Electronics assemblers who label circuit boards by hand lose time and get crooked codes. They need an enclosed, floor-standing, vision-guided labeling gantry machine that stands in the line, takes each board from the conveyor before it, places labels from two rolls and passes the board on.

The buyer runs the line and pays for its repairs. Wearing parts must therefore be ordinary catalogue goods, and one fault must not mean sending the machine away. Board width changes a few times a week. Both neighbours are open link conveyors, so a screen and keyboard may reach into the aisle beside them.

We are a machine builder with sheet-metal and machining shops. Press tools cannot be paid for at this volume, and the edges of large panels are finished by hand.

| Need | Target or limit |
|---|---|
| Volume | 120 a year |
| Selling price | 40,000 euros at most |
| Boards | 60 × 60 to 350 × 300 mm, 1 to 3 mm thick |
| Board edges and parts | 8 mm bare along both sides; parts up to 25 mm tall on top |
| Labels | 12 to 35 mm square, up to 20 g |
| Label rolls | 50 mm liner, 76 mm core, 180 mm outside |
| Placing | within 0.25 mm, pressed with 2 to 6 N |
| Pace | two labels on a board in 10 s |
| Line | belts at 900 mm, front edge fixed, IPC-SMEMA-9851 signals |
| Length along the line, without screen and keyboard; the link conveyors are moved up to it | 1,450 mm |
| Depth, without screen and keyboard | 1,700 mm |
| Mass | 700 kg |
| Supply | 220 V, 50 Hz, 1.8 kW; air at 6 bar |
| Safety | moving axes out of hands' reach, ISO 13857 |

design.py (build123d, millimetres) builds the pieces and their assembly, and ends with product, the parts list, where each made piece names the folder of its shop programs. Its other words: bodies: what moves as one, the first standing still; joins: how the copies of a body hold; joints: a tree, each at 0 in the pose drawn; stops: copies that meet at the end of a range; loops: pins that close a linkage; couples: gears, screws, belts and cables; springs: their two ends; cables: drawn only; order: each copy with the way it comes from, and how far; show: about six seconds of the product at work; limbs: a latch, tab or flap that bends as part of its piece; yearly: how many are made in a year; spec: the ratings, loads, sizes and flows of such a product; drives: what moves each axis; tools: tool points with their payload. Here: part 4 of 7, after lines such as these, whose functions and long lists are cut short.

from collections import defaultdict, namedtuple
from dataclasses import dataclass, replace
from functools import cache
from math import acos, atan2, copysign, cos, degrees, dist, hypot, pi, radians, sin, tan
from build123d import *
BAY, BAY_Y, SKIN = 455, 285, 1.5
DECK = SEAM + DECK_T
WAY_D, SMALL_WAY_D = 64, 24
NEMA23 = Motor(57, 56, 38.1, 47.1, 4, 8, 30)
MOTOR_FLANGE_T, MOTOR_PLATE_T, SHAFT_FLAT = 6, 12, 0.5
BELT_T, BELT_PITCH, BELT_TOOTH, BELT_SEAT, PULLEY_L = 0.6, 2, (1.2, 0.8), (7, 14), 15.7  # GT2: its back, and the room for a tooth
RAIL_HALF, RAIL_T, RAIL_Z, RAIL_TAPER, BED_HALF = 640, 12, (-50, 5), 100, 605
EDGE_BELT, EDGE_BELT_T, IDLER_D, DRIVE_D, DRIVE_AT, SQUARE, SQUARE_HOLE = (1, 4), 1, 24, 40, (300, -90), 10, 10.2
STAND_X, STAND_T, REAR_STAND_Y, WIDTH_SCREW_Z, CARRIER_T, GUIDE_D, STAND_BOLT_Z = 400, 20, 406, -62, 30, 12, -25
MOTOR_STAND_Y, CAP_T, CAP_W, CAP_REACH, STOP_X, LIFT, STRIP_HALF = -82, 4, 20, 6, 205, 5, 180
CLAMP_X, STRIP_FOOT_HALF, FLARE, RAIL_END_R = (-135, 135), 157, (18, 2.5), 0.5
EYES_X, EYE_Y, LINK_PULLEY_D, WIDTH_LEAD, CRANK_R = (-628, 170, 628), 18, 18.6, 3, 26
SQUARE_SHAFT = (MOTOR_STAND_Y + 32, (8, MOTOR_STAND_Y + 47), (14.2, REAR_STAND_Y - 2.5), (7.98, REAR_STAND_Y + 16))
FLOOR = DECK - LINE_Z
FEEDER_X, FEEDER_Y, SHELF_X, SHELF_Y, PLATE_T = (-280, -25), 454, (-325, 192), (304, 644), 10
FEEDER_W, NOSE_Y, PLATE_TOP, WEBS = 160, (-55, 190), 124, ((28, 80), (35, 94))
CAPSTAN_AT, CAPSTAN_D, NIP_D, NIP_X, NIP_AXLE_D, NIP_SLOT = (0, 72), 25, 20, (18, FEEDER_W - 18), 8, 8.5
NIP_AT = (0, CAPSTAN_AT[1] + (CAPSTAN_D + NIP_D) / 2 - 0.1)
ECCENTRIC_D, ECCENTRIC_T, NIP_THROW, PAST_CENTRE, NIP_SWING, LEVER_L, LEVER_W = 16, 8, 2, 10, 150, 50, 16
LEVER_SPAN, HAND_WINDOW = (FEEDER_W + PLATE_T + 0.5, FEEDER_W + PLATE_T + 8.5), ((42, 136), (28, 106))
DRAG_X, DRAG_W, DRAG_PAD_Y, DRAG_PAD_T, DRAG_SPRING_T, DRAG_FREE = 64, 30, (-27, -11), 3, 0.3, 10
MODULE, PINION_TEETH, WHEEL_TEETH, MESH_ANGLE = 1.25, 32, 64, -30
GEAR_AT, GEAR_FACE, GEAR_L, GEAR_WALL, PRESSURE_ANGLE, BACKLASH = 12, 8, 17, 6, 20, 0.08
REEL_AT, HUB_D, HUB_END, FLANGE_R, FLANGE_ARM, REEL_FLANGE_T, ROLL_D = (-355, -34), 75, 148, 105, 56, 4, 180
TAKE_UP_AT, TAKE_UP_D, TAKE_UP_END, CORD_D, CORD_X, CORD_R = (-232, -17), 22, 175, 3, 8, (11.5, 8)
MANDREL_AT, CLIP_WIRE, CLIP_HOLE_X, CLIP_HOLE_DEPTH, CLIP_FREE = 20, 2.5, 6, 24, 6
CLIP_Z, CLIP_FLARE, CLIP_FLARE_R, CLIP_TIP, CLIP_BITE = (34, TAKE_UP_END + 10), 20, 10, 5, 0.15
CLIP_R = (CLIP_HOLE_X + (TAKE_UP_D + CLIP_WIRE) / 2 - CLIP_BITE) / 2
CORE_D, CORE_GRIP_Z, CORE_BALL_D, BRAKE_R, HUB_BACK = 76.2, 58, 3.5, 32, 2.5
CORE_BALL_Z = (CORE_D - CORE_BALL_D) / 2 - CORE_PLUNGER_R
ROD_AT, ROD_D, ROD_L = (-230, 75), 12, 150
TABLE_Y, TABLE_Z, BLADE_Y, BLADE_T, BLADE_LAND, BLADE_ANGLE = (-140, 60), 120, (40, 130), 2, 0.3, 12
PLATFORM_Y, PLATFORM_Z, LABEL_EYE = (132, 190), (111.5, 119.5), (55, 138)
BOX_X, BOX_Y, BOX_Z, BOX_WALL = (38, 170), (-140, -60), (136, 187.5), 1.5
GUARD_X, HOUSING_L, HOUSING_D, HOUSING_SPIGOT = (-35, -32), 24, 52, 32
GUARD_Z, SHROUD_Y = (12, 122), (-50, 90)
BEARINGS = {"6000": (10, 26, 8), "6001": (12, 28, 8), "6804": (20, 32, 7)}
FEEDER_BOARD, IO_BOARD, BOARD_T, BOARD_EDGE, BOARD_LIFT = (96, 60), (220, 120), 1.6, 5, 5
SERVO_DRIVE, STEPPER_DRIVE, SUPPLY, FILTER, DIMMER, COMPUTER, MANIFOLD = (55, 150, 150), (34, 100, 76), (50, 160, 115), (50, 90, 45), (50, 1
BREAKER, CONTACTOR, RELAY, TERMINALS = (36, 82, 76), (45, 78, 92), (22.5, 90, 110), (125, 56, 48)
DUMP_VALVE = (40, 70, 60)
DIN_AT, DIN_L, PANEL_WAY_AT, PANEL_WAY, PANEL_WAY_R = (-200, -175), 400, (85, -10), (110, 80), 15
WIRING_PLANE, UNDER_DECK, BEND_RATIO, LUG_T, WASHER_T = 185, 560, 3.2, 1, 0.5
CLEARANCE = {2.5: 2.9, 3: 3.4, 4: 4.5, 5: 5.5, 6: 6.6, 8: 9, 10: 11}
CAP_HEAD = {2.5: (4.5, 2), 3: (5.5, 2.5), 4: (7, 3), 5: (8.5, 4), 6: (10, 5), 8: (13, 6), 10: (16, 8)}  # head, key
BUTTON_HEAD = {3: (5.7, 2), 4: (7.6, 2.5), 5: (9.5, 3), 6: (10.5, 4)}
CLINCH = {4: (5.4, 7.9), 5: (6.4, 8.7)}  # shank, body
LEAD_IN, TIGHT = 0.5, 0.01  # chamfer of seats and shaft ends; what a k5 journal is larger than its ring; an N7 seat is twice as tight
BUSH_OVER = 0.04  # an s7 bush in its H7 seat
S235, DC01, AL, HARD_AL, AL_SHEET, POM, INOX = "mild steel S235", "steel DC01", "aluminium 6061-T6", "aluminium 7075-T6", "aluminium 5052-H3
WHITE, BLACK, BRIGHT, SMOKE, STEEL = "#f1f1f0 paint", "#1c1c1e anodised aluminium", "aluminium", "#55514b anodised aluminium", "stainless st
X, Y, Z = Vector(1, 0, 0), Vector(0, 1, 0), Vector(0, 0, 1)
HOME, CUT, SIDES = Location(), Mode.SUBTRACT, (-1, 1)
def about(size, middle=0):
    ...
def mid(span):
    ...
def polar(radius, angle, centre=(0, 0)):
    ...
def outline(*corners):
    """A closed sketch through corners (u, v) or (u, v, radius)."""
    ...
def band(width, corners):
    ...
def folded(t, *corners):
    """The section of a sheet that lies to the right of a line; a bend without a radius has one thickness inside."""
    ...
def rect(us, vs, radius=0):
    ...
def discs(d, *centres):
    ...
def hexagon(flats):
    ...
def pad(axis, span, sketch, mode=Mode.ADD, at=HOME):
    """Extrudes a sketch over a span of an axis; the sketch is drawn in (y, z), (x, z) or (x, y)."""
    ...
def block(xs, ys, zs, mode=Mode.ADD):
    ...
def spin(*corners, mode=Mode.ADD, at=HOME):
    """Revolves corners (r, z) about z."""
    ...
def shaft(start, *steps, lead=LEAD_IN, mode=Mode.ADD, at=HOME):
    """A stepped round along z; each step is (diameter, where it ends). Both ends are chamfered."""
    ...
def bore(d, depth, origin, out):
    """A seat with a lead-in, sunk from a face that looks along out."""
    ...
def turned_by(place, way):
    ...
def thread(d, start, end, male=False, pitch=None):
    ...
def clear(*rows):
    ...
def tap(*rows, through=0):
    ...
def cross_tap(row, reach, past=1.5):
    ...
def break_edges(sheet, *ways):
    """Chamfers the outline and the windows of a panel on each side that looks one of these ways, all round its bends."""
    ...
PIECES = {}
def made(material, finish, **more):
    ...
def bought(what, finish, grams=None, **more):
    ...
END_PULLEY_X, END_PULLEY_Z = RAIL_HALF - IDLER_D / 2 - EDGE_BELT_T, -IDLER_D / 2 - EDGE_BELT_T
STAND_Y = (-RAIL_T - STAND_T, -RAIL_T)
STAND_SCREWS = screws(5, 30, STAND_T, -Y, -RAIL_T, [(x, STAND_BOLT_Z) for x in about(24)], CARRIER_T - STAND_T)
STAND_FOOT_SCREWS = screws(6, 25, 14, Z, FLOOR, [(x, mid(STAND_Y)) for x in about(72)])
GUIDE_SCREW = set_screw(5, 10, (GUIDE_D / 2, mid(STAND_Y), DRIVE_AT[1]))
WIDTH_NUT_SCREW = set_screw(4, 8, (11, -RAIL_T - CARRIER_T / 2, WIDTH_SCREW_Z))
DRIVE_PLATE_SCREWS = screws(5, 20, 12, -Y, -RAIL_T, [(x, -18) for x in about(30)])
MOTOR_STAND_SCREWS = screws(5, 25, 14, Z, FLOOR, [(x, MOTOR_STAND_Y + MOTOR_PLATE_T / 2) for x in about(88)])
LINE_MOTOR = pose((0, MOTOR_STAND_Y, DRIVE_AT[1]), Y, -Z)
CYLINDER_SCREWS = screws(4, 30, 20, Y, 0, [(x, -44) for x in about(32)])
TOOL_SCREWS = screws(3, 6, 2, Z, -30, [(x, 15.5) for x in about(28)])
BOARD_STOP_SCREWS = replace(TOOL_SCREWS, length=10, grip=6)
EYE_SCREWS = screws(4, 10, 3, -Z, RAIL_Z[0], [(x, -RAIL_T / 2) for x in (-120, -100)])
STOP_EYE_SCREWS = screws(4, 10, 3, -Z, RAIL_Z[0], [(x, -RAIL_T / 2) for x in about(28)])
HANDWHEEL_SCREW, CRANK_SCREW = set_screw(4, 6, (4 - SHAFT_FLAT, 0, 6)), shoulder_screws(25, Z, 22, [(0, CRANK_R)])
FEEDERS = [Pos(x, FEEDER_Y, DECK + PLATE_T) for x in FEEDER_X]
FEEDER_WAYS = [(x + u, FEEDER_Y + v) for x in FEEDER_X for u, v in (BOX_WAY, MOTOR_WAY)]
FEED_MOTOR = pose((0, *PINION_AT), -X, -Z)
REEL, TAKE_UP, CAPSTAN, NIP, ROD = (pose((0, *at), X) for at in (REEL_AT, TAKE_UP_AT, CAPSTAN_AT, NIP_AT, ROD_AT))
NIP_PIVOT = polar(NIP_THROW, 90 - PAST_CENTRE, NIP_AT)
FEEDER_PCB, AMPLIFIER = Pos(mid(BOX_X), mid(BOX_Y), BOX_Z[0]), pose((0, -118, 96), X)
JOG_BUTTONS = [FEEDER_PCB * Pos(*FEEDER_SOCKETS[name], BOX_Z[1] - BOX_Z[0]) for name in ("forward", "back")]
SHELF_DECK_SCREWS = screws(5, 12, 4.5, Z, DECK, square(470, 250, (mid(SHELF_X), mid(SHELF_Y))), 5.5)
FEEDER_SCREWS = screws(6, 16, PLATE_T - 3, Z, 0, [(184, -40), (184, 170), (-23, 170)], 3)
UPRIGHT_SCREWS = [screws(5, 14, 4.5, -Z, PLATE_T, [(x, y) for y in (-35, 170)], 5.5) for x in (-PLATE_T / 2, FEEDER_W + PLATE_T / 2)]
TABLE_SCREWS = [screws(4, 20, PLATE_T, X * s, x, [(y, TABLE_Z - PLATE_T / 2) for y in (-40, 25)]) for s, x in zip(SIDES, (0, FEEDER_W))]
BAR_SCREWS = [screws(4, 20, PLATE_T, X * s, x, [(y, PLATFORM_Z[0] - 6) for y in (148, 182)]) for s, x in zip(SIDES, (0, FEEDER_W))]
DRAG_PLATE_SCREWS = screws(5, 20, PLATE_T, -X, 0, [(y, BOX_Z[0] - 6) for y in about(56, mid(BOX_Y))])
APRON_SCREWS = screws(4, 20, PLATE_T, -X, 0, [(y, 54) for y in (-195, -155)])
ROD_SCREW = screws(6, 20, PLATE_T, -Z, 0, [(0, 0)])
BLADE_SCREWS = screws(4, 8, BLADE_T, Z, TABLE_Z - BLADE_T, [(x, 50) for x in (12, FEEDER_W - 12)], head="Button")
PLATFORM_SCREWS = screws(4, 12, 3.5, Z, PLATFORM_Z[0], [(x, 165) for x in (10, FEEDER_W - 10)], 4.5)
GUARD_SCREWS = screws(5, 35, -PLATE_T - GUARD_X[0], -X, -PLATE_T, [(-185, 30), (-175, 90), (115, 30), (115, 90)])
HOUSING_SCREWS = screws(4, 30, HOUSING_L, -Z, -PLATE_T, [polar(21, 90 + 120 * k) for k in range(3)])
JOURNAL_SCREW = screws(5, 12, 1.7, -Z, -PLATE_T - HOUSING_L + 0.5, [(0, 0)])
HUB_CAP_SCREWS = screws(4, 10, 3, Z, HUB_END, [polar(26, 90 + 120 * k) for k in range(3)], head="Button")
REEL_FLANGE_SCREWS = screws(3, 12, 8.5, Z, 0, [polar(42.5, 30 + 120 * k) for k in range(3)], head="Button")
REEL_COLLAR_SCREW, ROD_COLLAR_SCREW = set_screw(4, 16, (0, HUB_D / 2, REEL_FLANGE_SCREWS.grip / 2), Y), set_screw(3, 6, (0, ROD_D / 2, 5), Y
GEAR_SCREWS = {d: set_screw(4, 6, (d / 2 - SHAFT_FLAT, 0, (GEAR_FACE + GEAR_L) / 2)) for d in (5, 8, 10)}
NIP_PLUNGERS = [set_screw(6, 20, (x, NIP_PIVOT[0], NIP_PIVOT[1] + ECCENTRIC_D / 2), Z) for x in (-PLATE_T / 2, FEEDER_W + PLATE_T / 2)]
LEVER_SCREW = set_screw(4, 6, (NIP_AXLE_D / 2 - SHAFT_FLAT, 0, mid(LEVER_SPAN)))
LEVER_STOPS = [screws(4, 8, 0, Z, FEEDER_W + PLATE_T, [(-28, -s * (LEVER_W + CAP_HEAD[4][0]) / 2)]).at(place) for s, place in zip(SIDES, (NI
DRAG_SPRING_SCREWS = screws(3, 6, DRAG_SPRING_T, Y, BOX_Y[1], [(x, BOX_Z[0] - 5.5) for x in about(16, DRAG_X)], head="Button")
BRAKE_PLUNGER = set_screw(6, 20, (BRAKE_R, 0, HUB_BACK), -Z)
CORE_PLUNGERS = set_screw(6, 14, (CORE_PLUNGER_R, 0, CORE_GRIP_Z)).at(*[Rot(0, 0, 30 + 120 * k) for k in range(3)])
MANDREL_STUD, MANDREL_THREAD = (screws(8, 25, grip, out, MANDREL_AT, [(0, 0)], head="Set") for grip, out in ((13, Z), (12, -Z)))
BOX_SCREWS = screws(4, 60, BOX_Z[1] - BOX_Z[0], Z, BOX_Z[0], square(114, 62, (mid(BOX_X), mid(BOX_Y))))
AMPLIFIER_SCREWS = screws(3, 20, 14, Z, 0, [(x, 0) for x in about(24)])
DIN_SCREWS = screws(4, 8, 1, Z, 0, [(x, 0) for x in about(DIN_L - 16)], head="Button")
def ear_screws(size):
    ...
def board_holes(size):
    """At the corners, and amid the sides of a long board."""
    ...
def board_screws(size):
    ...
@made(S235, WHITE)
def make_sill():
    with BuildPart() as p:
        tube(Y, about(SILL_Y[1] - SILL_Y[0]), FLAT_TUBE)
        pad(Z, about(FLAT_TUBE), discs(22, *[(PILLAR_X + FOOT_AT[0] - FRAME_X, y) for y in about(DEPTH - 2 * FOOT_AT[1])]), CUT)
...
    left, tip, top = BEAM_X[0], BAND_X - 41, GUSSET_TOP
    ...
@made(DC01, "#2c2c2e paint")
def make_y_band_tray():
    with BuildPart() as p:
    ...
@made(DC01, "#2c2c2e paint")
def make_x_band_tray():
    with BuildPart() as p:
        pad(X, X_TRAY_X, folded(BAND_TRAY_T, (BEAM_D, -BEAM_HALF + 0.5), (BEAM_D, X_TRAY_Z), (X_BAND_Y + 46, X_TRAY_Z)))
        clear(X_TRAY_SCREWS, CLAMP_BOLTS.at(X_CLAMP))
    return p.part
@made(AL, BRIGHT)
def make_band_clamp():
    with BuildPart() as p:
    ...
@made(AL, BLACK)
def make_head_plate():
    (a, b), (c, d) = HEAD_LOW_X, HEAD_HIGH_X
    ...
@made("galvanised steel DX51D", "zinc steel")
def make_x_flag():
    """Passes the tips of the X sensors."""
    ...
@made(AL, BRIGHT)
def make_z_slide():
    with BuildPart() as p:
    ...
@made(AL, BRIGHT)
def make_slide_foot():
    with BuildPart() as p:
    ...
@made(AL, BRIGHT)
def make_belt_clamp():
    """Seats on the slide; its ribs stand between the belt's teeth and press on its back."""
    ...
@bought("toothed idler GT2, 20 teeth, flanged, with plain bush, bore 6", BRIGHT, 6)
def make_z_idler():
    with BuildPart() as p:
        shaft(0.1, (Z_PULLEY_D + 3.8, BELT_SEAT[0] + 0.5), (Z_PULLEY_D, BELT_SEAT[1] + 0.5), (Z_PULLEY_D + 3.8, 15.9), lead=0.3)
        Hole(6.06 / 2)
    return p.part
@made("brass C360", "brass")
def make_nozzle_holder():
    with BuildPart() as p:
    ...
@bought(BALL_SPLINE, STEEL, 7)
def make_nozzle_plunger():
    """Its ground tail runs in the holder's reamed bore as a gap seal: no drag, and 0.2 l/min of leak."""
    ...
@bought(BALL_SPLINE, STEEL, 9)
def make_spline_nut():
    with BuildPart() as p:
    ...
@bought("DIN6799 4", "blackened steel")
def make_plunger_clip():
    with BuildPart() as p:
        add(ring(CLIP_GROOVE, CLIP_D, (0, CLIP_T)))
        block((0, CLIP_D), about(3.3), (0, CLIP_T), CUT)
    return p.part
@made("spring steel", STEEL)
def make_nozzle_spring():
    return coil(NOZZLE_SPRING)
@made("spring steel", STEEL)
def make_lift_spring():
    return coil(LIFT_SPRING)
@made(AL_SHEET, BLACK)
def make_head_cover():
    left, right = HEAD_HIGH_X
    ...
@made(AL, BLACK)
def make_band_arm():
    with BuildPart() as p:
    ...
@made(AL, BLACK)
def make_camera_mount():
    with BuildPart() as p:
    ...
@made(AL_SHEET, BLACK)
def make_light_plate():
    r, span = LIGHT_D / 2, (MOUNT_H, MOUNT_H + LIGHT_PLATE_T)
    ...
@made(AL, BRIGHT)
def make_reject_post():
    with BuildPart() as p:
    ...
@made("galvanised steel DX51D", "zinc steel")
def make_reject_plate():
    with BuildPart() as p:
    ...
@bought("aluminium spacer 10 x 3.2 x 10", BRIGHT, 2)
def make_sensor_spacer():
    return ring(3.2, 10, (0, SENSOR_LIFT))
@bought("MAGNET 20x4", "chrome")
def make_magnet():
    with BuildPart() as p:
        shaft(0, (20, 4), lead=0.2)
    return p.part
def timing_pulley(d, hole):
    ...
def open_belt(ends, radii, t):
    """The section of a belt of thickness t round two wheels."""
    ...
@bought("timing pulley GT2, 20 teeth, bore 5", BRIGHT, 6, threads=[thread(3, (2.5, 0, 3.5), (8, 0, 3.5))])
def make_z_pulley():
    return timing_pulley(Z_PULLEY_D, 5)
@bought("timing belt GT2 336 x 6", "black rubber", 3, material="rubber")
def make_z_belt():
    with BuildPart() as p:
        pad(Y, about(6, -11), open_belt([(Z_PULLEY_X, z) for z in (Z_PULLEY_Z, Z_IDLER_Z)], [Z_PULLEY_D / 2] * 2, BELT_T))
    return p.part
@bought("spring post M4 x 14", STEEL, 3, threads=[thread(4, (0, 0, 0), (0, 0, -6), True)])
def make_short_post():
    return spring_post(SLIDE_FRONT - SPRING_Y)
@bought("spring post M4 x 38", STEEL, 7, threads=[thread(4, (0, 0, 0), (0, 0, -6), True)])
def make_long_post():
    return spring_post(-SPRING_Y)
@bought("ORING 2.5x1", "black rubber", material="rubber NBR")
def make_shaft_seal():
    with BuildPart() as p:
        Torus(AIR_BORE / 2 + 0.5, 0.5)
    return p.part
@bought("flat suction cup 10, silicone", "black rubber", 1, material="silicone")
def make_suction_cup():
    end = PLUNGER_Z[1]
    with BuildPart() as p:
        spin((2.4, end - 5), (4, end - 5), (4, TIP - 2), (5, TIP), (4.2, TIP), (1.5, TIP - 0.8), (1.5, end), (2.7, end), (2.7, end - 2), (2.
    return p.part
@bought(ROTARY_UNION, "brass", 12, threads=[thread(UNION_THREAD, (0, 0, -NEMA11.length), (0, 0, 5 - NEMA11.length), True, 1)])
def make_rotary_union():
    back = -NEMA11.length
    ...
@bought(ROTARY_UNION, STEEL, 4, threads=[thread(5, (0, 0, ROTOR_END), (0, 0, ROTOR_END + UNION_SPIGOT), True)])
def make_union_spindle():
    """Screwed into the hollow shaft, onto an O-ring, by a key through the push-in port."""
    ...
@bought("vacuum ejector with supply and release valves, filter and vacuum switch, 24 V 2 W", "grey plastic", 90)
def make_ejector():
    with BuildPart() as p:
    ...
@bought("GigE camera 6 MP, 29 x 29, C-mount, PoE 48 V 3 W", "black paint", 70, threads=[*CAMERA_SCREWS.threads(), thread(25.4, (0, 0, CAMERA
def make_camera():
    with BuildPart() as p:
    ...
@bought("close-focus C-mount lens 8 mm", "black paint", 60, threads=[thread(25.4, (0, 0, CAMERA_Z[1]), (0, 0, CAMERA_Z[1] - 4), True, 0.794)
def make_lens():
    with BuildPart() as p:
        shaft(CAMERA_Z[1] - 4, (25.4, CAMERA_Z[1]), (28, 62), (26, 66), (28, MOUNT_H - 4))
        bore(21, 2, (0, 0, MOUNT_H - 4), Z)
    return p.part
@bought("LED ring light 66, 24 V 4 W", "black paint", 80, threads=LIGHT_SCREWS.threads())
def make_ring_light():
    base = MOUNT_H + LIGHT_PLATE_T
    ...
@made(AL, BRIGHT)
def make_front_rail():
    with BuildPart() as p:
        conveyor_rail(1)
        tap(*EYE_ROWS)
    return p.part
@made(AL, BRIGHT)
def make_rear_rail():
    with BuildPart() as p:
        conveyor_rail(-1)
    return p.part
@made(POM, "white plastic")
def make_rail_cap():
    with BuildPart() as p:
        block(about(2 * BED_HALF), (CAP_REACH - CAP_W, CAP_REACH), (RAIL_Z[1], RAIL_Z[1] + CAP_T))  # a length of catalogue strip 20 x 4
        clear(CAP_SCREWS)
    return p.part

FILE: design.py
def stand_outline(foot, post, top):
    half = [(foot, FLOOR), (foot, FLOOR + 14), (post, FLOOR + 14, 7), (post, top, 3)]
    return outline(*half, *[(-u, *rest) for u, *rest in half[::-1]])


@made(AL, BLACK)
def make_conveyor_stand():
    with BuildPart() as p:
        pad(Y, STAND_Y, stand_outline(45, 22, STAND_BOLT_Z + 12))
        for z in (DRIVE_AT[1], WIDTH_SCREW_Z):
            bore(GUIDE_D, STAND_T, (0, STAND_Y[1], z), Y)
        clear(STAND_SCREWS, STAND_FOOT_SCREWS)
        cross_tap(GUIDE_SCREW, 16)
    return p.part


@made(AL, BLACK)
def make_rail_carrier():
    with BuildPart() as p:
        pad(Y, (-RAIL_T - CARRIER_T, -RAIL_T), rect(about(44), (DRIVE_AT[1] - 18, STAND_BOLT_Z + 12), 4))
        for d, z in ((18, DRIVE_AT[1]), (22, WIDTH_SCREW_Z)):
            bore(d, CARRIER_T, (0, -RAIL_T - CARRIER_T, z), -Y)
        clear(STAND_SCREWS)
        cross_tap(WIDTH_NUT_SCREW, 11)
    return p.part


@made("hardened shaft steel", "chrome")
def make_width_guide():
    with BuildPart() as p:
        shaft(STAND_Y[0], (GUIDE_D, REAR_STAND_Y + STAND_T), lead=0)
    return p.part


@made(AL, BLACK)
def make_drive_plate():
    _, outside, width = BEARINGS["6804"]
    with BuildPart() as p:
        pad(Y, (-RAIL_T - 12, -RAIL_T), rect(about(48), (DRIVE_AT[1] - 26, -8), 6))
        bore(outside - 2 * TIGHT, width, (0, -RAIL_T, DRIVE_AT[1]), Y)
        pad(Y, (-RAIL_T - 12, -RAIL_T), discs(outside - 4, (0, DRIVE_AT[1])), CUT)
        clear(DRIVE_PLATE_SCREWS)
    return p.part


@made(AL, BRIGHT)
def make_drive_pulley():
    journal, _, width = BEARINGS["6804"]
    with BuildPart() as p:
        shaft(-RAIL_T - width, (journal + TIGHT, -RAIL_T), (journal + 3, -1.5), (DRIVE_D + 4, 0.5), (DRIVE_D, 4.5), (DRIVE_D + 4, 6.5))
        pad(Z, (-RAIL_T - width, 6.5), rect(about(SQUARE_HOLE), about(SQUARE_HOLE)), CUT)
    return p.part


@made("steel C45", "blackened steel")
def make_square_shaft():
    with BuildPart() as p:
        shaft(*SQUARE_SHAFT)
        block(about(SQUARE), about(SQUARE), (SQUARE_SHAFT[0], SQUARE_SHAFT[-1][1]), Mode.INTERSECT)
    return p.part


@made(POM, "#d8cfa8 plastic")
def make_belt_pulley():
    with BuildPart() as p:
        shaft(0.1, (IDLER_D, 4.4), (IDLER_D + 1.6, 6), (14, 9.9), lead=0.3)
        Hole(6.1 / 2)
    return p.part


@made(AL, BLACK)
def make_motor_stand():
    with BuildPart() as p:
        pad(Y, (MOTOR_STAND_Y, MOTOR_STAND_Y + MOTOR_PLATE_T), stand_outline(52, 31, DRIVE_AT[1] + 31))
        motor_seat(NEMA23, LINE_MOTOR)
        clear(MOTOR_STAND_SCREWS)
    return p.part


@made("stainless steel 304", STEEL)
def make_clamp_strip():  # its foot ends short of the eye at the board stop
    back, t, top = EDGE_BELT[1] + 0.5, 2, -0.5
    with BuildPart() as p:
        pad(X, about(2 * STRIP_FOOT_HALF), folded(t, (22, -30), (back, -30), (back, top)))
        block(about(2 * STRIP_HALF), (back, back + t), (-22, top))
        clear(TOOL_SCREWS.at(*[Pos(x, 0) for x in CLAMP_X]))
    return p.part


@made(POM, "black plastic")
def make_board_stop():
    with BuildPart() as p:
        block(about(38), (8, 22), (-30, BOARD_STOP_SCREWS.grip - 30))
        block(about(14), (8, 22), (-30, -1))
        clear(BOARD_STOP_SCREWS)
    return p.part

@made(AL_SHEET, BLACK)
def make_eye_bracket():
    with BuildPart() as p:
        pad(Z, about(3), outline((-130, -RAIL_T, 2), (12, -RAIL_T, 8), (12, EYE_Y + 12, 10), (-30, EYE_Y + 12, 10), (-130, 2, 2)))
        pad(Z, about(3), discs(12.3, (0, EYE_Y)) + discs(CLEARANCE[4], *[tuple(seat.position)[:2] for seat in EYE_SCREWS.seats]), CUT)
    return p.part


@made(AL_SHEET, BLACK)
def make_stop_eye_bracket():
    half = [(21, -RAIL_T - 2, 2), (21, -0.5), (11, -0.5, 1.5), (11, EYE_Y + 11, 8)]
    with BuildPart() as p:
        pad(Z, about(3), outline(*half, *[(-u, *rest) for u, *rest in half[::-1]]))
        pad(Z, about(3), discs(12.3, (0, EYE_Y)) + discs(CLEARANCE[4], *[tuple(seat.position)[:2] for seat in STOP_EYE_SCREWS.seats]), CUT)
    return p.part


@made(AL, BLACK)
def make_handwheel():
    with BuildPart() as p:
        shaft(0, (22, 12), (2 * CRANK_R + 16, 22))
        bore(8, 22, (0, 0, 0), -Z)
        cross_tap(HANDWHEEL_SCREW, 8)
        tap(CRANK_SCREW, through=10)
    return p.part


@made(POM, "black plastic")
def make_crank_knob():
    with BuildPart() as p:
        shaft(0.1, (16, CRANK_SCREW.grip + 5), lead=1)
        shaft(0, (6.1, CRANK_SCREW.grip - 0.1), (10.5, CRANK_SCREW.grip + 5), lead=0, mode=CUT)
    return p.part


WIDTH_SET = "lead screw Tr12 x 3 with machined ends and round bronze nut"


@bought(WIDTH_SET, STEEL, 350)
def make_width_screw():
    ends = (STAND_Y[0] - 24, REAR_STAND_Y + STAND_T + 20)
    with BuildPart() as p:
        shaft(ends[0], (8, STAND_Y[1] + 2.1), (12, REAR_STAND_Y - 2.1), (8, ends[1]))
        for span in ((ends[0], STAND_Y[0] - 2), (REAR_STAND_Y + STAND_T + 2, ends[1])):
            block((4 - SHAFT_FLAT, 5), about(8), span, CUT)
    return p.part


@bought(WIDTH_SET, "bronze", 70)
def make_width_nut():
    return ring(12.1, 22, (0, CARRIER_T), LEAD_IN)


@bought("sintered bronze bush 12 x 18 x 30", "bronze", 30)
def make_guide_bush():
    return ring(GUIDE_D + 0.06, 18 + BUSH_OVER, (0, CARRIER_T), LEAD_IN)


@bought("sintered bronze flanged bush 8 x 12 x 14", "bronze", 8)
def make_flanged_bush():
    with BuildPart() as p:
        shaft(-12, (GUIDE_D + BUSH_OVER, 0), (16, 2), lead=0.3)
        Hole(8.05 / 2)
    return p.part


@bought("clamp collar 12 x 24 x 8", "blackened steel", 20)
def make_width_collar():
    with BuildPart() as p:
        add(ring(GUIDE_D, 24, (0, 8), LEAD_IN))
        block((0, 12), about(1), (0, 8), CUT)
    return p.part


@bought("timing pulley GT2, 30 teeth, bore 8", BRIGHT, 12, threads=[thread(3, (4, 0, 3.5), (11, 0, 3.5))])
def make_link_pulley():
    return timing_pulley(LINK_PULLEY_D, 8)


@bought("timing belt GT2 1660 x 6", "black rubber", 14, material="rubber")
def make_link_belt():
    with BuildPart() as p:
        pad(Y, about(6, mid(BELT_SEAT)), open_belt([(s * STAND_X, 0) for s in SIDES], [LINK_PULLEY_D / 2] * 2, BELT_T))
    return p.part


@bought("endless elastic flat belt 3 x 1 x 2650, antistatic", "#2f6b3a plastic", 10, material="rubber")
def make_edge_belt():
    (x, z), r, big, back = DRIVE_AT, IDLER_D / 2, DRIVE_D / 2, 2 * END_PULLEY_Z + EDGE_BELT_T

    def loop(t):
        end, top, low = END_PULLEY_X + r + t, t - EDGE_BELT_T, back - t
        return outline((-end, top, r + t), (end, top, r + t), (end, low, r + t), (x + big + t, low, r + EDGE_BELT_T - t), (x + big + t, z - big - t, big + t),
                       (x - big - t, z - big - t, big + t), (x - big - t, low, r + EDGE_BELT_T - t), (-end, low, r + t))
    with BuildPart() as p:
        pad(Y, about(EDGE_BELT[1] - EDGE_BELT[0]), loop(EDGE_BELT_T))
        pad(Y, about(EDGE_BELT[1] - EDGE_BELT[0]), loop(0), CUT)
    return p.part


AIR_CYLINDER = "twin-rod air cylinder 10 x 5 with end switches 24 V, 6 bar"


@bought(AIR_CYLINDER, BRIGHT, 90)
def make_cylinder_body():
    with BuildPart() as p:
        block(about(42), (0, 20), (-92, -38.1))
        for x in about(14):
            shaft(-80, (10, -72 + LIFT), (6.06, -38), lead=0, mode=CUT, at=Pos(x, 12))
        clear(CYLINDER_SCREWS)
    return p.part


@bought(AIR_CYLINDER, STEEL, 35, threads=TOOL_SCREWS.threads())
def make_cylinder_rods():
    with BuildPart() as p:
        block(about(40), (5, 20), (-38, -30))
        for x in about(14):
            shaft(-80, (9.94, -72), (6, -38), lead=0, at=Pos(x, 12))
        tap(TOOL_SCREWS)
    return p.part


@bought("diffuse photoelectric sensor M12, 24 V", "chrome", 25, threads=[thread(12, (0, 0, 0), (0, 0, -15), True, 1)])
def make_board_eye():
    with BuildPart() as p:
        shaft(-15, (12, 30))
        pad(Z, (0, 4), hexagon(17))
    return p.part


# ---------------------------------------------------------------- label feeder
def feeder_cheek(k):
    """What both plates have: the capstan's bearing seat, the nip roller's slot and the screws of the cross pieces."""
    face, out = ((0, X), (FEEDER_W, -X))[k]
    span, (_, outside, width) = (face, face - out.X * PLATE_T), BEARINGS["6000"]
    bore(outside - 2 * TIGHT, width, (face, *CAPSTAN_AT), out)
    pad(X, span, discs(outside - 5, CAPSTAN_AT), CUT)
    pad(X, (face, face - out.X * NIP_SLOT), rect(about(ECCENTRIC_D + 0.1, NIP_PIVOT[0]), about(ECCENTRIC_D + 2, NIP_PIVOT[1] + 0.5), 6.5), CUT)
    cross_tap(NIP_PLUNGERS[k], PLATE_TOP - NIP_AT[1])
    clear(TABLE_SCREWS[k], BAR_SCREWS[k])
    tap(UPRIGHT_SCREWS[k])


@made(AL, "#8a8478 anodised aluminium")
def make_feeder_plate():
    (y, z), tip = REEL_AT, 32
    with BuildPart() as p:
        pad(X, (-PLATE_T, 0), outline((y - tip, z - tip, 30), (-197, z - tip + 14, 20), (-197, PLATE_T, 9), (NOSE_Y[1], PLATE_T), (NOSE_Y[1], PLATE_TOP, 3), (BOX_Y[1] + 5, PLATE_TOP, 9),
                                      (BOX_Y[1] + 5, BOX_Z[0] + 2, 3), (BOX_Y[0] - 3, BOX_Z[0] + 2, 3), (-210, 106, 9), (-244, 92, 9), (-244, 40, 30), (y - tip, z + tip - 4, 30)))
        feeder_cheek(0)
        motor_seat(NEMA23, FEED_MOTOR, PLATE_T)
        for at in (REEL_AT, TAKE_UP_AT):
            bore(HOUSING_SPIGOT, PLATE_T, (0, *at), X)
        clear(DRAG_PLATE_SCREWS, APRON_SCREWS, ROD_SCREW.at(ROD))
        tap(GUARD_SCREWS, HOUSING_SCREWS.at(REEL, TAKE_UP), AMPLIFIER_SCREWS.at(AMPLIFIER), through=PLATE_T)
        cross_tap(BRAKE_PLUNGER.at(REEL), HUB_BACK + PLATE_T)
    return p.part


@made(AL, "#8a8478 anodised aluminium")
def make_nose_plate():
    with BuildPart() as p:
        pad(X, (FEEDER_W, FEEDER_W + PLATE_T), rect(NOSE_Y, (PLATE_T, PLATE_TOP), 3))
        feeder_cheek(1)
        pad(X, (FEEDER_W, FEEDER_W + PLATE_T), discs(13.5, NIP_PIVOT), CUT)  # way for the nip axle
        pad(X, (FEEDER_W, FEEDER_W + PLATE_T), rect(*HAND_WINDOW, 12), CUT)  # fingers lead the liner from the blade to the nip
        tap(*LEVER_STOPS, through=PLATE_T)
    return p.part


@made(AL, BRIGHT)
def make_feeder_shelf():
    with BuildPart() as p:
        pad(Z, (DECK, DECK + PLATE_T), rect(SHELF_X, SHELF_Y, 5))
        pad(Z, (DECK, DECK + PLATE_T), discs(SMALL_WAY_D, *FEEDER_WAYS), CUT)
        clear(SHELF_DECK_SCREWS)
        tap(FEEDER_SCREWS.at(*FEEDERS), through=PLATE_T)
    return p.part


@made(AL, BLACK)
def make_feeder_shoe():
    with BuildPart() as p:
        pad(Z, (0, PLATE_T), rect((GUARD_X[0], FEEDER_W - GUARD_X[0]), NOSE_Y, 5))
        clear(FEEDER_SCREWS, *UPRIGHT_SCREWS)
    return p.part


@made(AL, BRIGHT)
def make_web_table():
    with BuildPart() as p:
        block((0, FEEDER_W), TABLE_Y, (TABLE_Z - PLATE_T, TABLE_Z))
        block((0, FEEDER_W), BLADE_Y, (TABLE_Z - BLADE_T, TABLE_Z), CUT)  # rebate for the blade
        tap(*TABLE_SCREWS)
        tap(BLADE_SCREWS, through=PLATE_T - BLADE_T)
    return p.part


@made("stainless spring steel 301", STEEL)
def make_peel_blade():
    back, edge = BLADE_Y
    with BuildPart() as p:
        pad(X, (1, FEEDER_W - 1), outline((back, TABLE_Z), (edge, TABLE_Z), (edge, TABLE_Z - BLADE_LAND), (edge - (BLADE_T - BLADE_LAND) / tan(radians(BLADE_ANGLE)), TABLE_Z - BLADE_T), (back, TABLE_Z - BLADE_T)))
        clear(BLADE_SCREWS)
    return p.part


@made(AL, BRIGHT)
def make_platform_bar():
    span = (PLATFORM_Z[0] - 12, PLATFORM_Z[0])
    with BuildPart() as p:
        block((0, FEEDER_W), PLATFORM_Y, span)
        pad(Z, span, discs(6, LABEL_EYE), CUT)  # M6 for the fibre head
        tap(*BAR_SCREWS)
        tap(PLATFORM_SCREWS, through=12)
    return p.part


@made("PTFE", "white plastic")
def make_label_platform():
    with BuildPart() as p:
        block((1, FEEDER_W - 1), PLATFORM_Y, PLATFORM_Z)
        with Locations((FEEDER_W / 2, mid(PLATFORM_Y), PLATFORM_Z[1])), GridLocations(5, 0, 25, 1):
            Box(3.5, PLATFORM_Y[1] - PLATFORM_Y[0], 2, mode=CUT)  # the label's glue touches only the ridges
        pad(Z, PLATFORM_Z, discs(3.2, LABEL_EYE), CUT)
        clear(PLATFORM_SCREWS)
    return p.part


@made(INOX, STEEL)
def make_capstan():  # knurled under the nip roller
    journal = BEARINGS["6000"][0]
    with BuildPart() as p:
        shaft(-GEAR_AT - GEAR_L, (journal + TIGHT, 0), (14, 2), (CAPSTAN_D, CORD_X - 1.6), (2 * CORD_R[0] - CORD_D, CORD_X + 1.6), (CAPSTAN_D, FEEDER_W - 2), (14, FEEDER_W), (journal + TIGHT, FEEDER_W + 8))
        block((journal / 2 - SHAFT_FLAT, journal), about(journal), (-GEAR_AT - GEAR_L, -GEAR_AT - 2), CUT)
    return p.part


@made("hardened shaft steel", "chrome")
def make_nip_axle():
    with BuildPart() as p:
        shaft(0.2 - NIP_SLOT, (NIP_AXLE_D, LEVER_SPAN[1]), lead=0)
        block((NIP_AXLE_D / 2 - SHAFT_FLAT, NIP_AXLE_D), about(NIP_AXLE_D), LEVER_SPAN, CUT)
    return p.part


@made("brass C360", "brass")
def make_nip_eccentric():
    with BuildPart() as p:
        shaft(0, (ECCENTRIC_D, ECCENTRIC_T))
        bore(NIP_AXLE_D - 3 * TIGHT, ECCENTRIC_T, (NIP_THROW, 0, ECCENTRIC_T), Z)
    return p.part


@made(AL, BLACK)
def make_nip_lever():
    """Shut, it lies past centre on its stop; turned down, it lifts the nip roller 3 mm."""
    with BuildPart() as p:
        pad(Z, LEVER_SPAN, rect((-LEVER_L, 10), about(LEVER_W), 4))
        bore(NIP_AXLE_D, LEVER_SPAN[1] - LEVER_SPAN[0], (0, 0, LEVER_SPAN[0]), -Z)
        cross_tap(LEVER_SCREW, 7)
    return p.part


def spur_gear(teeth, hole):
    """Involute teeth, one of them on +x, and a hub with a set screw."""
    pitch_r = MODULE * teeth / 2
    base, root, tip = pitch_r * cos(radians(PRESSURE_ANGLE)), pitch_r - 1.25 * MODULE, pitch_r + MODULE
    unwound = lambda r: tan(a := acos(min(base / r, 1))) - a
    half = lambda r: degrees((pi * MODULE / 2 - BACKLASH) / (2 * pitch_r) + unwound(pitch_r) - unwound(r))
    edges, step = [], 360 / teeth
    for k in range(teeth):
        up, down = ([polar(r, k * step + s * half(r)) for r in (root, pitch_r, tip)] for s in SIDES)
        edges += [Edge.make_three_point_arc(*up), Edge.make_line(up[2], down[2]), Edge.make_three_point_arc(*down[::-1]), Edge.make_line(down[0], polar(root, (k + 1) * step - half(root)))]
    with BuildPart() as p:
        pad(Z, (0, GEAR_FACE), Face(Wire(edges)))
        shaft(GEAR_FACE - 1, (hole + 2 * GEAR_WALL, GEAR_L))
        bore(hole, GEAR_L, (0, 0, 0), -Z)
        cross_tap(GEAR_SCREWS[hole], GEAR_WALL + 1)
    return p.part


@made("steel C45", "blackened steel")
def make_feed_pinion():
    return spur_gear(PINION_TEETH, NEMA23.shaft)


@made("brass C360", "brass")
def make_feed_wheel():
    return spur_gear(WHEEL_TEETH, BEARINGS["6000"][0])


@made(AL_SHEET, BRIGHT)
def make_gear_guard():
    with BuildPart() as p:
        pad(X, GUARD_X, outline((-210, GUARD_Z[0], 3), (130, GUARD_Z[0], 3), (130, GUARD_Z[1], 3), (-150, GUARD_Z[1]), (-210, 105, 3)))
        clear(GUARD_SCREWS)
        break_edges(p, -X)
    return p.part


@made(AL_SHEET, BRIGHT)
def make_gear_shroud():  # shuts the slot round both gears
    (front, rear), (low, top) = SHROUD_Y, GUARD_Z
    with BuildPart() as p:
        pad(X, (GUARD_X[1], -PLATE_T - 1), folded(SKIN, (front, low), (front, top), (rear, top), (rear, low)))
    return p.part


@made(AL, BRIGHT)
def make_guard_spacer():
    return ring(CLEARANCE[5], 12, (0, -PLATE_T - GUARD_X[1]), LEAD_IN)


@made(AL, BLACK)
def make_spindle_housing():
    _, outside, width = BEARINGS["6001"]
    end = -PLATE_T - HOUSING_L
    with BuildPart() as p:
        shaft(end, (HOUSING_D, -PLATE_T), (HOUSING_SPIGOT - 0.05, 3 - PLATE_T))
        bore(outside - 2 * TIGHT, width, (0, 0, end), -Z)
        bore(outside - 2 * TIGHT, width + 3, (0, 0, 3 - PLATE_T), Z)
        pad(Z, (end, 0), discs(outside - 5), CUT)
        clear(HOUSING_SCREWS)
    return p.part


@made(INOX, STEEL)
def make_bearing_spacer():  # between the inner rings, as long as the housing's shoulder
    hole, _, width = BEARINGS["6001"]
    return ring(hole + 0.2, 16, (0, HOUSING_L - 2 * width), 0.3)


JOURNAL = (-PLATE_T - HOUSING_L + 0.5, (BEARINGS["6001"][0] + TIGHT, -PLATE_T), (16, HUB_BACK))


@made(HARD_AL, SMOKE)
def make_reel_hub():
    with BuildPart() as p:
        shaft(*JOURNAL, (HUB_D, HUB_END))  # takes a 76 mm (3 inch) core
        bore(40, 100, (0, 0, HUB_END), Z)
        tap(JOURNAL_SCREW, HUB_CAP_SCREWS)
        cross_tap(CORE_PLUNGERS, 15, 5)
    return p.part


@made(AL_SHEET, "#8a8478 anodised aluminium")
def make_hub_cap():
    with BuildPart() as p:
        pad(Z, (HUB_END, HUB_END + 3), discs(HUB_D - 1))
        clear(HUB_CAP_SCREWS)
    return p.part


@made(AL, SMOKE)
def make_reel_collar():
    with BuildPart() as p:
        shaft(0, (HUB_D + 20, REEL_FLANGE_SCREWS.grip))
        bore(HUB_D + 0.1, REEL_FLANGE_SCREWS.grip, (0, 0, 0), -Z)
        clear(REEL_FLANGE_SCREWS)
        cross_tap(REEL_COLLAR_SCREW, 10)
    return p.part


@made(AL_SHEET, "#3c3a36 anodised aluminium")
def make_reel_flange():
    half, corners = FLANGE_ARM / 2, []
    for turn in (-90, 30, 150):
        corners += [(*polar(half, turn + s * 90, polar(FLANGE_R, turn)), 14) for s in SIDES] + [(*polar(half / sin(pi / 3), turn + 60), 105)]
    with BuildPart() as p:
        pad(Z, (-REEL_FLANGE_T, 0), outline(*corners))
        Hole(HUB_D / 2 + 0.25)
        with PolarLocations(FLANGE_R - 29, 3, -90):
            Hole(18)
        tap(REEL_FLANGE_SCREWS, through=REEL_FLANGE_T)
    return p.part


@made(HARD_AL, BLACK)
def make_take_up_spindle():
    with BuildPart() as p:
        shaft(*JOURNAL, (TAKE_UP_D, CORD_X - 1.6), (2 * CORD_R[1] - CORD_D, CORD_X + 1.6), (TAKE_UP_D, MANDREL_AT))
        tap(JOURNAL_SCREW, MANDREL_STUD)
    return p.part


@made(HARD_AL, BLACK)
def make_take_up_mandrel():
    """The liner's pull keeps it tight on its stud; it unscrews by hand in 13 mm and lifts out with the coil."""
    with BuildPart() as p:
        shaft(MANDREL_AT, (TAKE_UP_D, TAKE_UP_END))
        tap(MANDREL_THREAD)
        pad(Z, (TAKE_UP_END - CLIP_HOLE_DEPTH, TAKE_UP_END), discs(CLIP_WIRE + 0.1, (CLIP_HOLE_X + CLIP_BITE, 0)), CUT)
    return p.part


@made("stainless spring steel 301", STEEL, flexible=True)
def make_liner_clip():
    """A hairpin whose long leg presses the liner's end on the mandrel with 5 N; pulled out, it lets the coil go slack."""
    leg = CLIP_HOLE_X - 2 * CLIP_R
    with BuildPart() as p:
        with BuildLine(Plane.XZ):
            root = Line((CLIP_HOLE_X, TAKE_UP_END - CLIP_HOLE_DEPTH), (CLIP_HOLE_X, CLIP_Z[1]))
            loop = JernArc(root @ 1, root % 1, CLIP_R, 180)
            finger = Line(loop @ 1, (leg, CLIP_Z[0]))
            flare = JernArc(finger @ 1, finger % 1, CLIP_FLARE_R, -CLIP_FLARE)
            Line(flare @ 1, flare @ 1 + (flare % 1) * CLIP_TIP)
        with BuildSketch(Plane.XY.offset(TAKE_UP_END - CLIP_HOLE_DEPTH)), Locations((CLIP_HOLE_X, 0)):
            Circle(CLIP_WIRE / 2)
        sweep()
    return p.part


@made(INOX, STEEL)
def make_guide_rod():
    with BuildPart() as p:
        shaft(0, (ROD_D, ROD_L))
        tap(ROD_SCREW)
    return p.part


@made(POM, "white plastic")
def make_web_collar():
    with BuildPart() as p:
        shaft(0, (24, 10))
        bore(ROD_D + 0.1, 10, (0, 0, 0), -Z)
        cross_tap(ROD_COLLAR_SCREW, 7)
    return p.part


@made(AL, "#8a8478 anodised aluminium")
def make_web_apron():
    with BuildPart() as p:
        pad(Z, about(PLATE_T, 54), outline((0, -238), (ROD_L, -238, 5), (ROD_L, TABLE_Y[0], 5), (0, TABLE_Y[0])))
        tap(APRON_SCREWS)
    return p.part


@made(AL, BRIGHT)
def make_drag_plate():
    with BuildPart() as p:
        block((0, BOX_X[1]), BOX_Y, (PLATE_TOP, BOX_Z[0]))
        tap(BOX_SCREWS, through=BOX_Z[0] - PLATE_TOP)
        tap(DRAG_PLATE_SCREWS, DRAG_SPRING_SCREWS, board_screws(FEEDER_BOARD).at(FEEDER_PCB))
    return p.part


@made("stainless spring steel 301", STEEL, flexible=True)
def make_drag_spring():
    """Presses the pad on the web with 4 N; a finger lifts it by its tab."""
    level, tab, r = TABLE_Z + DRAG_PAD_T, DRAG_PAD_Y[1] + 3, 6 * DRAG_SPRING_T
    with BuildPart() as p:
        pad(X, about(DRAG_W, DRAG_X), folded(DRAG_SPRING_T, polar(14, 45, (tab, level)), (tab, level, r), (BOX_Y[1], level, r), (BOX_Y[1], BOX_Z[0] - 0.5)))
        clear(DRAG_SPRING_SCREWS)
    return p.part


@bought("self-adhesive felt strip 30 x 3, cut to 16", "grey felt", 0.4, material="felt")
def make_drag_pad():
    with BuildPart() as p:
        pad(Z, (TABLE_Z, TABLE_Z + DRAG_PAD_T), rect(about(DRAG_W, DRAG_X), DRAG_PAD_Y))
    return p.part


@made(AL_SHEET, "#34343c paint")
def make_control_box():
    low, top = BOX_Z
    with BuildPart() as p:
        for axis, (a, b), (c, d) in ((X, BOX_X, BOX_Y), (Y, BOX_Y, BOX_X)):
            pad(axis, (a + 2 * BOX_WALL + 0.5, b - 2 * BOX_WALL - 0.5), folded(BOX_WALL, (c, low), (c, top), (d, top), (d, low)))
        pad(Z, BOX_Z, discs(12.3, *[tuple(at.position)[:2] for at in JOG_BUTTONS]), CUT)
        pad(X, (BOX_X[0], BOX_X[0] + BOX_WALL), rect(about(30, mid(BOX_Y)), about(52, low), 4), CUT)  # way for the leads
        clear(BOX_SCREWS)
    return p.part


def bare_board(size):
    with BuildPart() as p:
        with BuildSketch():
            Rectangle(*size)
            with Locations(*board_holes(size)):
                Circle(3.2 / 2, mode=CUT)
        extrude(amount=BOARD_T)
    return p.part


@made("FR4", "green plastic")
def make_feeder_board():
    return bare_board(FEEDER_BOARD)


@made("FR4", "green plastic")
def make_interface_board():
    return bare_board(IO_BOARD)


@bought("aluminium spacer 8 x 4.3 x 50", BRIGHT, 5)
def make_box_spacer():
    return ring(4.3, 8, (0, BOX_Z[1] - BOX_Z[0] - BOX_WALL))


@bought("nylon spacer 6 x 3.2 x 5", "white plastic", 0.2)
def make_board_spacer():
    return ring(3.2, 6, (0, BOARD_LIFT))


@bought("urethane nip roller 20 x 160 with plain bushes, bore 8", "#2c2450 plastic", 70, material="TPU")
def make_nip_roller():
    with BuildPart() as p:
        shaft(0.2, (13, NIP_X[0]), (NIP_D, NIP_X[1]), (13, FEEDER_W - 0.2))
        Hole(NIP_AXLE_D / 2 + 0.04)
    return p.part


PLUNGER_THREAD = [thread(6, (0, 0, 0), (0, 0, -15), True)]


def spring_plunger():
    with BuildPart() as p:
        shaft(-20, (3, -15), (6, 0))
        pad(Z, (-3, 0), hexagon(3), CUT)
    return p.part


@bought("spring plunger M6 x 20, 25 N", "blackened steel", 3, threads=PLUNGER_THREAD)
def make_nip_plunger():
    return spring_plunger()


@bought("spring plunger M6 x 20 with acetal nose, 20 N", STEEL, 3, threads=PLUNGER_THREAD)
def make_reel_brake():  # drags on the hub's back with 0.16 N m
    return spring_plunger()


BALL_PLUNGER = "spring ball plunger M6 x 14, 15 N"


@bought(BALL_PLUNGER, STEEL, 2, threads=[thread(6, (0, 0, 0), (0, 0, CORE_PLUNGERS.length), True)])
def make_core_plunger():  # three of them grip the roll's core
    with BuildPart() as p:
        shaft(0, (6, CORE_PLUNGERS.length))
        pad(Z, (CORE_BALL_Z - CORE_BALL_D / 2, CORE_PLUNGERS.length), discs(CORE_BALL_D), CUT)
    return p.part


@bought(BALL_PLUNGER, STEEL, 0.2)
def make_core_ball():
    with BuildPart() as p, Locations((0, 0, CORE_BALL_Z)):
        Sphere(CORE_BALL_D / 2)
    return p.part


@bought("knurled thumb screw M4 x 16 with brass tip", "blackened steel", 5, threads=[thread(4, (0, 0, 0), (0, 0, REEL_COLLAR_SCREW.length), True)])
def make_thumb_screw():
    with BuildPart() as p:
        shaft(0, (4, REEL_COLLAR_SCREW.length), (14, REEL_COLLAR_SCREW.length + 4))
    return p.part


@bought("round urethane belt 3 x 530, weldable", "#4f9a3c plastic", 5, material="TPU")
def make_take_up_belt():
    path = Pos(CORD_X, 0) * Location(Plane.YZ) * open_belt((CAPSTAN_AT, TAKE_UP_AT), [r - CORD_D / 2 for r in CORD_R], CORD_D / 2).outer_wire()
    with BuildPart() as p:
        with BuildSketch(Plane(path @ 0, z_dir=path % 0)):
            Circle(CORD_D / 2)
        sweep(path=path)
    return p.part


@bought("large washer 5.3 x 15 x 1.2", "zinc steel", 1.5)
def make_journal_washer():
    return ring(5.3, 15, (0.5, 1.7))


@bought("push button 12 mm, 24 V 1 A", "chrome", 8, threads=[thread(12, (0, 0, 0), (0, 0, -10), True, 1)])
def make_jog_button():
    with BuildPart() as p:
        shaft(-16, (10, -10), (12, 0), (15, 2), (9, 4))
    return p.part


@bought("fibre sensor amplifier, 24 V", "#2f7fc4 plastic", 20)
def make_label_amplifier():
    with BuildPart() as p:
        pad(Z, (0, 14), rect(about(36), about(20), 2))
        clear(AMPLIFIER_SCREWS)
    return p.part


@bought("reflective fibre head M6", STEEL, 4, threads=[thread(6, (0, 0, 0), (0, 0, 11), True)])
def make_fibre_head():
    with BuildPart() as p:
        shaft(-8, (4, -3), (6, 11))
        pad(Z, (-3, 0), hexagon(10))
    return p.part


@bought("roll of labels, 50 wide, on a 76 core", "white paper", 900, material="card", prop=True)
def make_label_roll():
    return ring(CORE_D, ROLL_D, (WEBS[0][0], WEBS[0][1]))


@bought("label web, drawn off the roll", "white paper", 5, material="card", prop=True, flexible=True)
def make_label_web():
    t, nip = 0.2, CAPSTAN_AT[1] + CAPSTAN_D / 2
    way = [polar(ROLL_D / 2 + t, 96, REEL_AT), polar(ROD_D / 2 + t, -72, ROD_AT), (TABLE_Y[0] - t, TABLE_Z + t), (BLADE_Y[1] + 2 * t, TABLE_Z + t), (BLADE_Y[1] + 2 * t, TABLE_Z - 3 * t),
           (2, nip), (-3, nip), polar(TAKE_UP_D / 2 + CLIP_WIRE, 111, TAKE_UP_AT)]  # the liner winds on over its clip; its first turns are left out
    with BuildPart() as p:
        pad(X, about(50, mid(WEBS[0])), band(t, way))
    return p.part


# ---------------------------------------------------------------- switchgear and drives
def panel_unit(size, ribs=0):
    """A boxed unit with two fixing ears, a plain raised block for the sockets on its front and cooling ribs."""
    width, height, depth = size
    with BuildPart() as p:
        pad(Z, (0, 3), rect(about(width), about(height + 28), 2))
        block(about(width), about(height), (3, depth - 10))
        block(about(min(width - 10, 60)), about(height - 16), (depth - 10, depth))
        for k in range(ribs):
            block((width / 2 - 8, width / 2), about(height), about(5, 12 + 9 * k), CUT)
        clear(ear_screws(size))
    return p.part


def din_unit(width, height, depth):
    """A unit that snaps on a 35 mm top-hat rail, EN 60715."""
    with BuildPart() as p:
        block(about(width), about(height), (3, depth - 20))
        block(about(width), about(45), (depth - 20, depth))
        pad(X, about(width), outline((-17.8, 3), (17.8, 3), (17, 6.5), (17.5, 6.5), (17.5, 7.5), (-17.5, 7.5), (-17.5, 6.5), (-17, 6.5)), CUT)
    return p.part


@bought("AC servo drive 220 V 750 W, 15 A peak", "#2a2a2c plastic", 1300)
def make_y_servo_drive():
    return panel_unit(SERVO_DRIVE, 8)


@bought("AC servo drive 220 V 400 W, 9 A peak", "#2a2a2c plastic", 1000)
def make_x_servo_drive():
    return panel_unit(SERVO_DRIVE, 5)


@bought("enclosed power supply 220 V to 36 V 10 A, fused", BRIGHT, 950)
def make_motor_supply():
    return panel_unit(SUPPLY, 6)


@bought("enclosed power supply 220 V to 24 V 10 A, fused", BRIGHT, 750)
def make_control_supply():
    return panel_unit(SUPPLY)


@bought("mains filter 250 V 16 A", "zinc steel", 300)
def make_mains_filter():
    return panel_unit(FILTER)


@bought("LED light controller, four channels, 24 V 2 A", "black paint", 400)
def make_light_controller():
    return panel_unit(DIMMER)


@bought("stepper drive with encoder input, 20 to 50 V, 0.3 to 4.2 A", "black paint", 260)
def make_stepper_drive():
    return panel_unit(STEPPER_DRIVE, 4)


@bought("fanless industrial computer with motion card and two PoE GigE ports, 220 V 90 W", "#2a2a2c paint", 3600)
def make_computer():
    return panel_unit(COMPUTER, 7)


@bought("manifold of three 5/2 solenoid valves with pressure switch, 24 V 3 W", BRIGHT, 450)
def make_valve_manifold():
    return panel_unit(MANIFOLD)


@bought("3/2 dump valve with soft start, vents without power, 24 V 2 W", BRIGHT, 220)
def make_dump_valve():
    return panel_unit(DUMP_VALVE)


@bought("circuit breaker, two poles, 230 V C16", "white plastic", 220)
def make_breaker():
    return din_unit(*BREAKER)


@bought("contactor, three poles, 230 V 18 A, coil 24 V", "grey plastic", 380)
def make_contactor():
    return din_unit(*CONTACTOR)


@bought("safety relay, two channels, manual reset, 24 V", "#e8c820 plastic", 190)
def make_safety_relay():
    return din_unit(*RELAY)


@bought("terminal blocks, 24 ways, 250 V 24 A", "grey plastic", 240)
def make_terminal_strip():
    return din_unit(*TERMINALS)


@bought("top-hat rail 35 x 7.5, EN 60715", "zinc steel", 130)
def make_din_rail():
    with BuildPart() as p:
        pad(X, about(DIN_L), band(1, [(-17.5, 7.5), (-12.5, 7.5), (-12.5, 1), (12.5, 1), (12.5, 7.5), (17.5, 7.5)]))
        clear(DIN_SCREWS)
    return p.part


@bought("toothed lock washer DIN 6798, 4.3 x 8", "zinc steel", 0.2)
def make_toothed_washer():
    return ring(4.3, 8, (0, WASHER_T))


@bought("earth ring terminal M4", "brass", 2)
def make_earth_lug():
    with BuildPart() as p:
        pad(Z, (0, LUG_T), rect(about(9), (-4.5, 18), 4))
        Hole(4.3 / 2)
    return p.part


# ---------------------------------------------------------------- fasteners
# Set screws, shoulder screws and all screws on what moves are set in medium threadlocker.
@cache
def cap_screw(d, length):
    head, key = CAP_HEAD[d]
    with BuildPart() as p:
        shaft(-length, (d, 0), (head, d), lead=d / 10)
        pad(Z, (0.45 * d, d), hexagon(key), CUT)
    return p.part


@cache
def button_screw(d, length):
    head, key = BUTTON_HEAD[d]
    with BuildPart() as p:
        shaft(-length, (d, 0.2), lead=d / 20)
        spin((0, 0), (head / 2, 0), (0.42 * head, 0.55 * d, 0.45 * d), (0, 0.55 * d))
        pad(Z, (0.2 * d, d), hexagon(key), CUT)
    return p.part


@cache
def grub_screw(d, length):
    with BuildPart() as p:
        shaft(-length, (d, 0), lead=d / 10)
        pad(Z, (-d / 2, 0), hexagon(d / 2), CUT)
    return p.part


@cache
def shoulder_screw(length):
    with BuildPart() as p:
        shaft(-length - 9.5, (5, -length), (6, 0), (10, 4.5))
        pad(Z, (2, 4.5), hexagon(3), CUT)
    return p.part


@cache
def dowel_pin(d, length):
    with BuildPart() as p:
        shaft(0, (d, length))
    return p.part


@cache
def clinch_nut(d):
    with BuildPart() as p:
        shaft(-0.9, (CLINCH[d][0], 0), (CLINCH[d][1], 2), lead=0)
        Hole(d / 2)
    return p.part


def insert_nut(d, flats, body, height):
    with BuildPart() as p:
        pad(Z, (0, body), hexagon(flats))
        shaft(body - 1, (0.94 * flats, height))
        Hole(d / 2)
    return p.part


@bought("ISO10511 M4", STEEL)
def make_lock_nut():
    return insert_nut(4, 7, 3.2, 5)


@bought("ISO7040 M8", STEEL)
def make_pivot_nut():
    return insert_nut(8, 13, 6.8, 9.2)


@bought("ISO4032 M16", "zinc steel")
def make_foot_nut():
    return panel_nut(16, 24, 14.8)


# ---------------------------------------------------------------- where each copy stands, in the order of assembly
PLACES, BODIES, JOINS = defaultdict(list), defaultdict(list, frame=[]), []
JOINTS, STOPS, LOOPS, COUPLES, SPRINGS, LIMBS, DRIVES, TOOLS, FLOWS = [], [], [], [], [], [], [], [], []

class Bench:
    """Puts copies together about a datum, for one body, and keeps the steps."""

    def __init__(self, datum=HOME, body="frame", steps=None):
        self.datum, self.body, self.steps = datum, body, [] if steps is None else steps

    def at(self, place=HOME, body=None):
        return Bench(self.datum * place, body or self.body, self.steps)

    def aside(self, place=HOME, body=None):
        return Bench(self.datum * place, body or self.body)

    def point(self, *at):
        return [round(v, 3) for v in (self.datum * Pos(*at)).position]

    def way(self, way):
        return [round(v, 6) for v in turned_by(self.datum, Vector(way).normalized())]

    def copy(self, name, place=HOME):
        PLACES[name].append(self.datum * place)
        BODIES[self.body].append(copy := f"{name}-{len(PLACES[name])}")
        return copy

    def step(self, copies, way=None, travel=60, then=(), **how):
        """then: the further moves, in the product's frame, that lead out of the cabinet."""
        if then:
            how["path"] = [[round(travel * v, 3) for v in self.way(way)], *map(list, then)]
        elif way is not None:
            how.update({"from": self.way(way), "travel": travel})
        self.steps.append({"put": list(copies), **how})
        return copies

    def put(self, name, way=None, place=HOME, travel=60, then=(), **joins):
        """One copy; joins such as weld=[copies] tie it to what is there."""
        copy, = self.step([self.copy(name, place)], way, travel, then)
        JOINS.extend([copy, other, kind] for kind, others in joins.items() for other in others)
        return copy

    def wind(self, name, place=HOME, how="wound"):
        return self.step([self.copy(name, place)], in_place=how)[0]

    def mount(self, other, name, way, travel=100, **how):
        self.steps.append({"group": name, "steps": other.steps})
        self.step(["@" + name], way, travel, **how)

    def screw(self, *rows, then=()):
        for row in rows:
            size = f"M{row.d:g}x{row.length:g}"
            if row.head == "Shoulder":
                name, entry = f"Shoulder screw 6x{row.grip}", {"bought": f"shoulder screw ISO 7379 6 x {row.grip}, M5", "threads": [thread(5, (0, 0, -row.grip), (0, 0, -row.length), True)]}
            else:
                name, entry = f"{row.head} screw {size}", {"bought": {"Cap": "ISO4762 ", "Button": "ISO7380 ", "Set": "ISO4026 "}[row.head] + size}
            PIECES[name] = {**entry, "finish": STEEL}
            copies = self.step([self.copy(name, seat * Pos(0, 0, row.grip)) for seat in row.seats], turned_by(row.seats[0], Z), row.length + row.sink + (16 if row.head == "Set" else 4), then)
        return copies

    def dowel(self, holder, *rows):
        for row in rows:
            PIECES[name := f"Dowel {row.d}x{row.length}"] = {"bought": f"ISO2338 {row.d}x{row.length}", "finish": STEEL}
            pins = self.step([self.copy(name, seat * Pos(0, 0, row.grip - row.length)) for seat in row.seats], turned_by(row.seats[0], Z), row.length)
            JOINS.extend([pin, holder, "press"] for pin in pins)

    def clinch(self, row, sheet):
        PIECES[name := f"Clinch nut M{row.d}"] = {"bought": f"CLINCH M{row.d}"}
        nuts = self.step([self.copy(name, seat * Rot(180, 0, 0)) for seat in row.seats], turned_by(row.seats[0], -Z), 10)
        JOINS.extend([nut, sheet, "press"] for nut in nuts)

    def put_with_nuts(self, name, way, row, welded_to, place=HOME):
        """A sheet piece whose clinch nuts are pressed in before it is welded on."""
        bench = self.aside()
        bench.clinch(row, sheet := bench.put(name, place=place))
        self.mount(bench, sheet.lower(), way)
        JOINS.append([sheet, welded_to, "weld"])
        return sheet

    def joint(self, name, kind, axis=Z, at=(0, 0, 0), **more):
        """A body of the joint's name that moves on this one."""
        JOINTS.append({"name": name, "type": kind, "on": self.body, "moves": name, "at": self.point(*at), "axis": self.way(axis), **more})
        return self.at(body=name)

    def motor(self, name, rotor_body, row=None):
        """A motor about this datum, with its rotor in the turning body that is named."""
        rotor = self.at(body=rotor_body)
        pair = self.step([self.copy(name + " stator"), rotor.copy(name + " rotor")], -Z, 45)
        self.screw(row)
        return pair

    def bearing(self, size, place, way, seat, turning):
        pair = self.step([self.copy(f"Bearing {size} outer", place), self.at(body=turning).copy(f"Bearing {size} inner", place)], way, 15)
        JOINS.append([pair[0], seat, "press"])
        return pair[1]


def stop(joint, at, *between):
    STOPS.append({"joint": joint, "at": at, "between": between})


def couple(follows, drive, *between, **how):
    COUPLES.append({"follows": follows, "drive": drive, "between": between, **how})


def drive(joint, by, rated, peak, speed):
    DRIVES.append({"joint": joint, "by": by, "rated": round(rated, 2), "peak": round(peak, 2), "speed": round(speed), "brake": False})
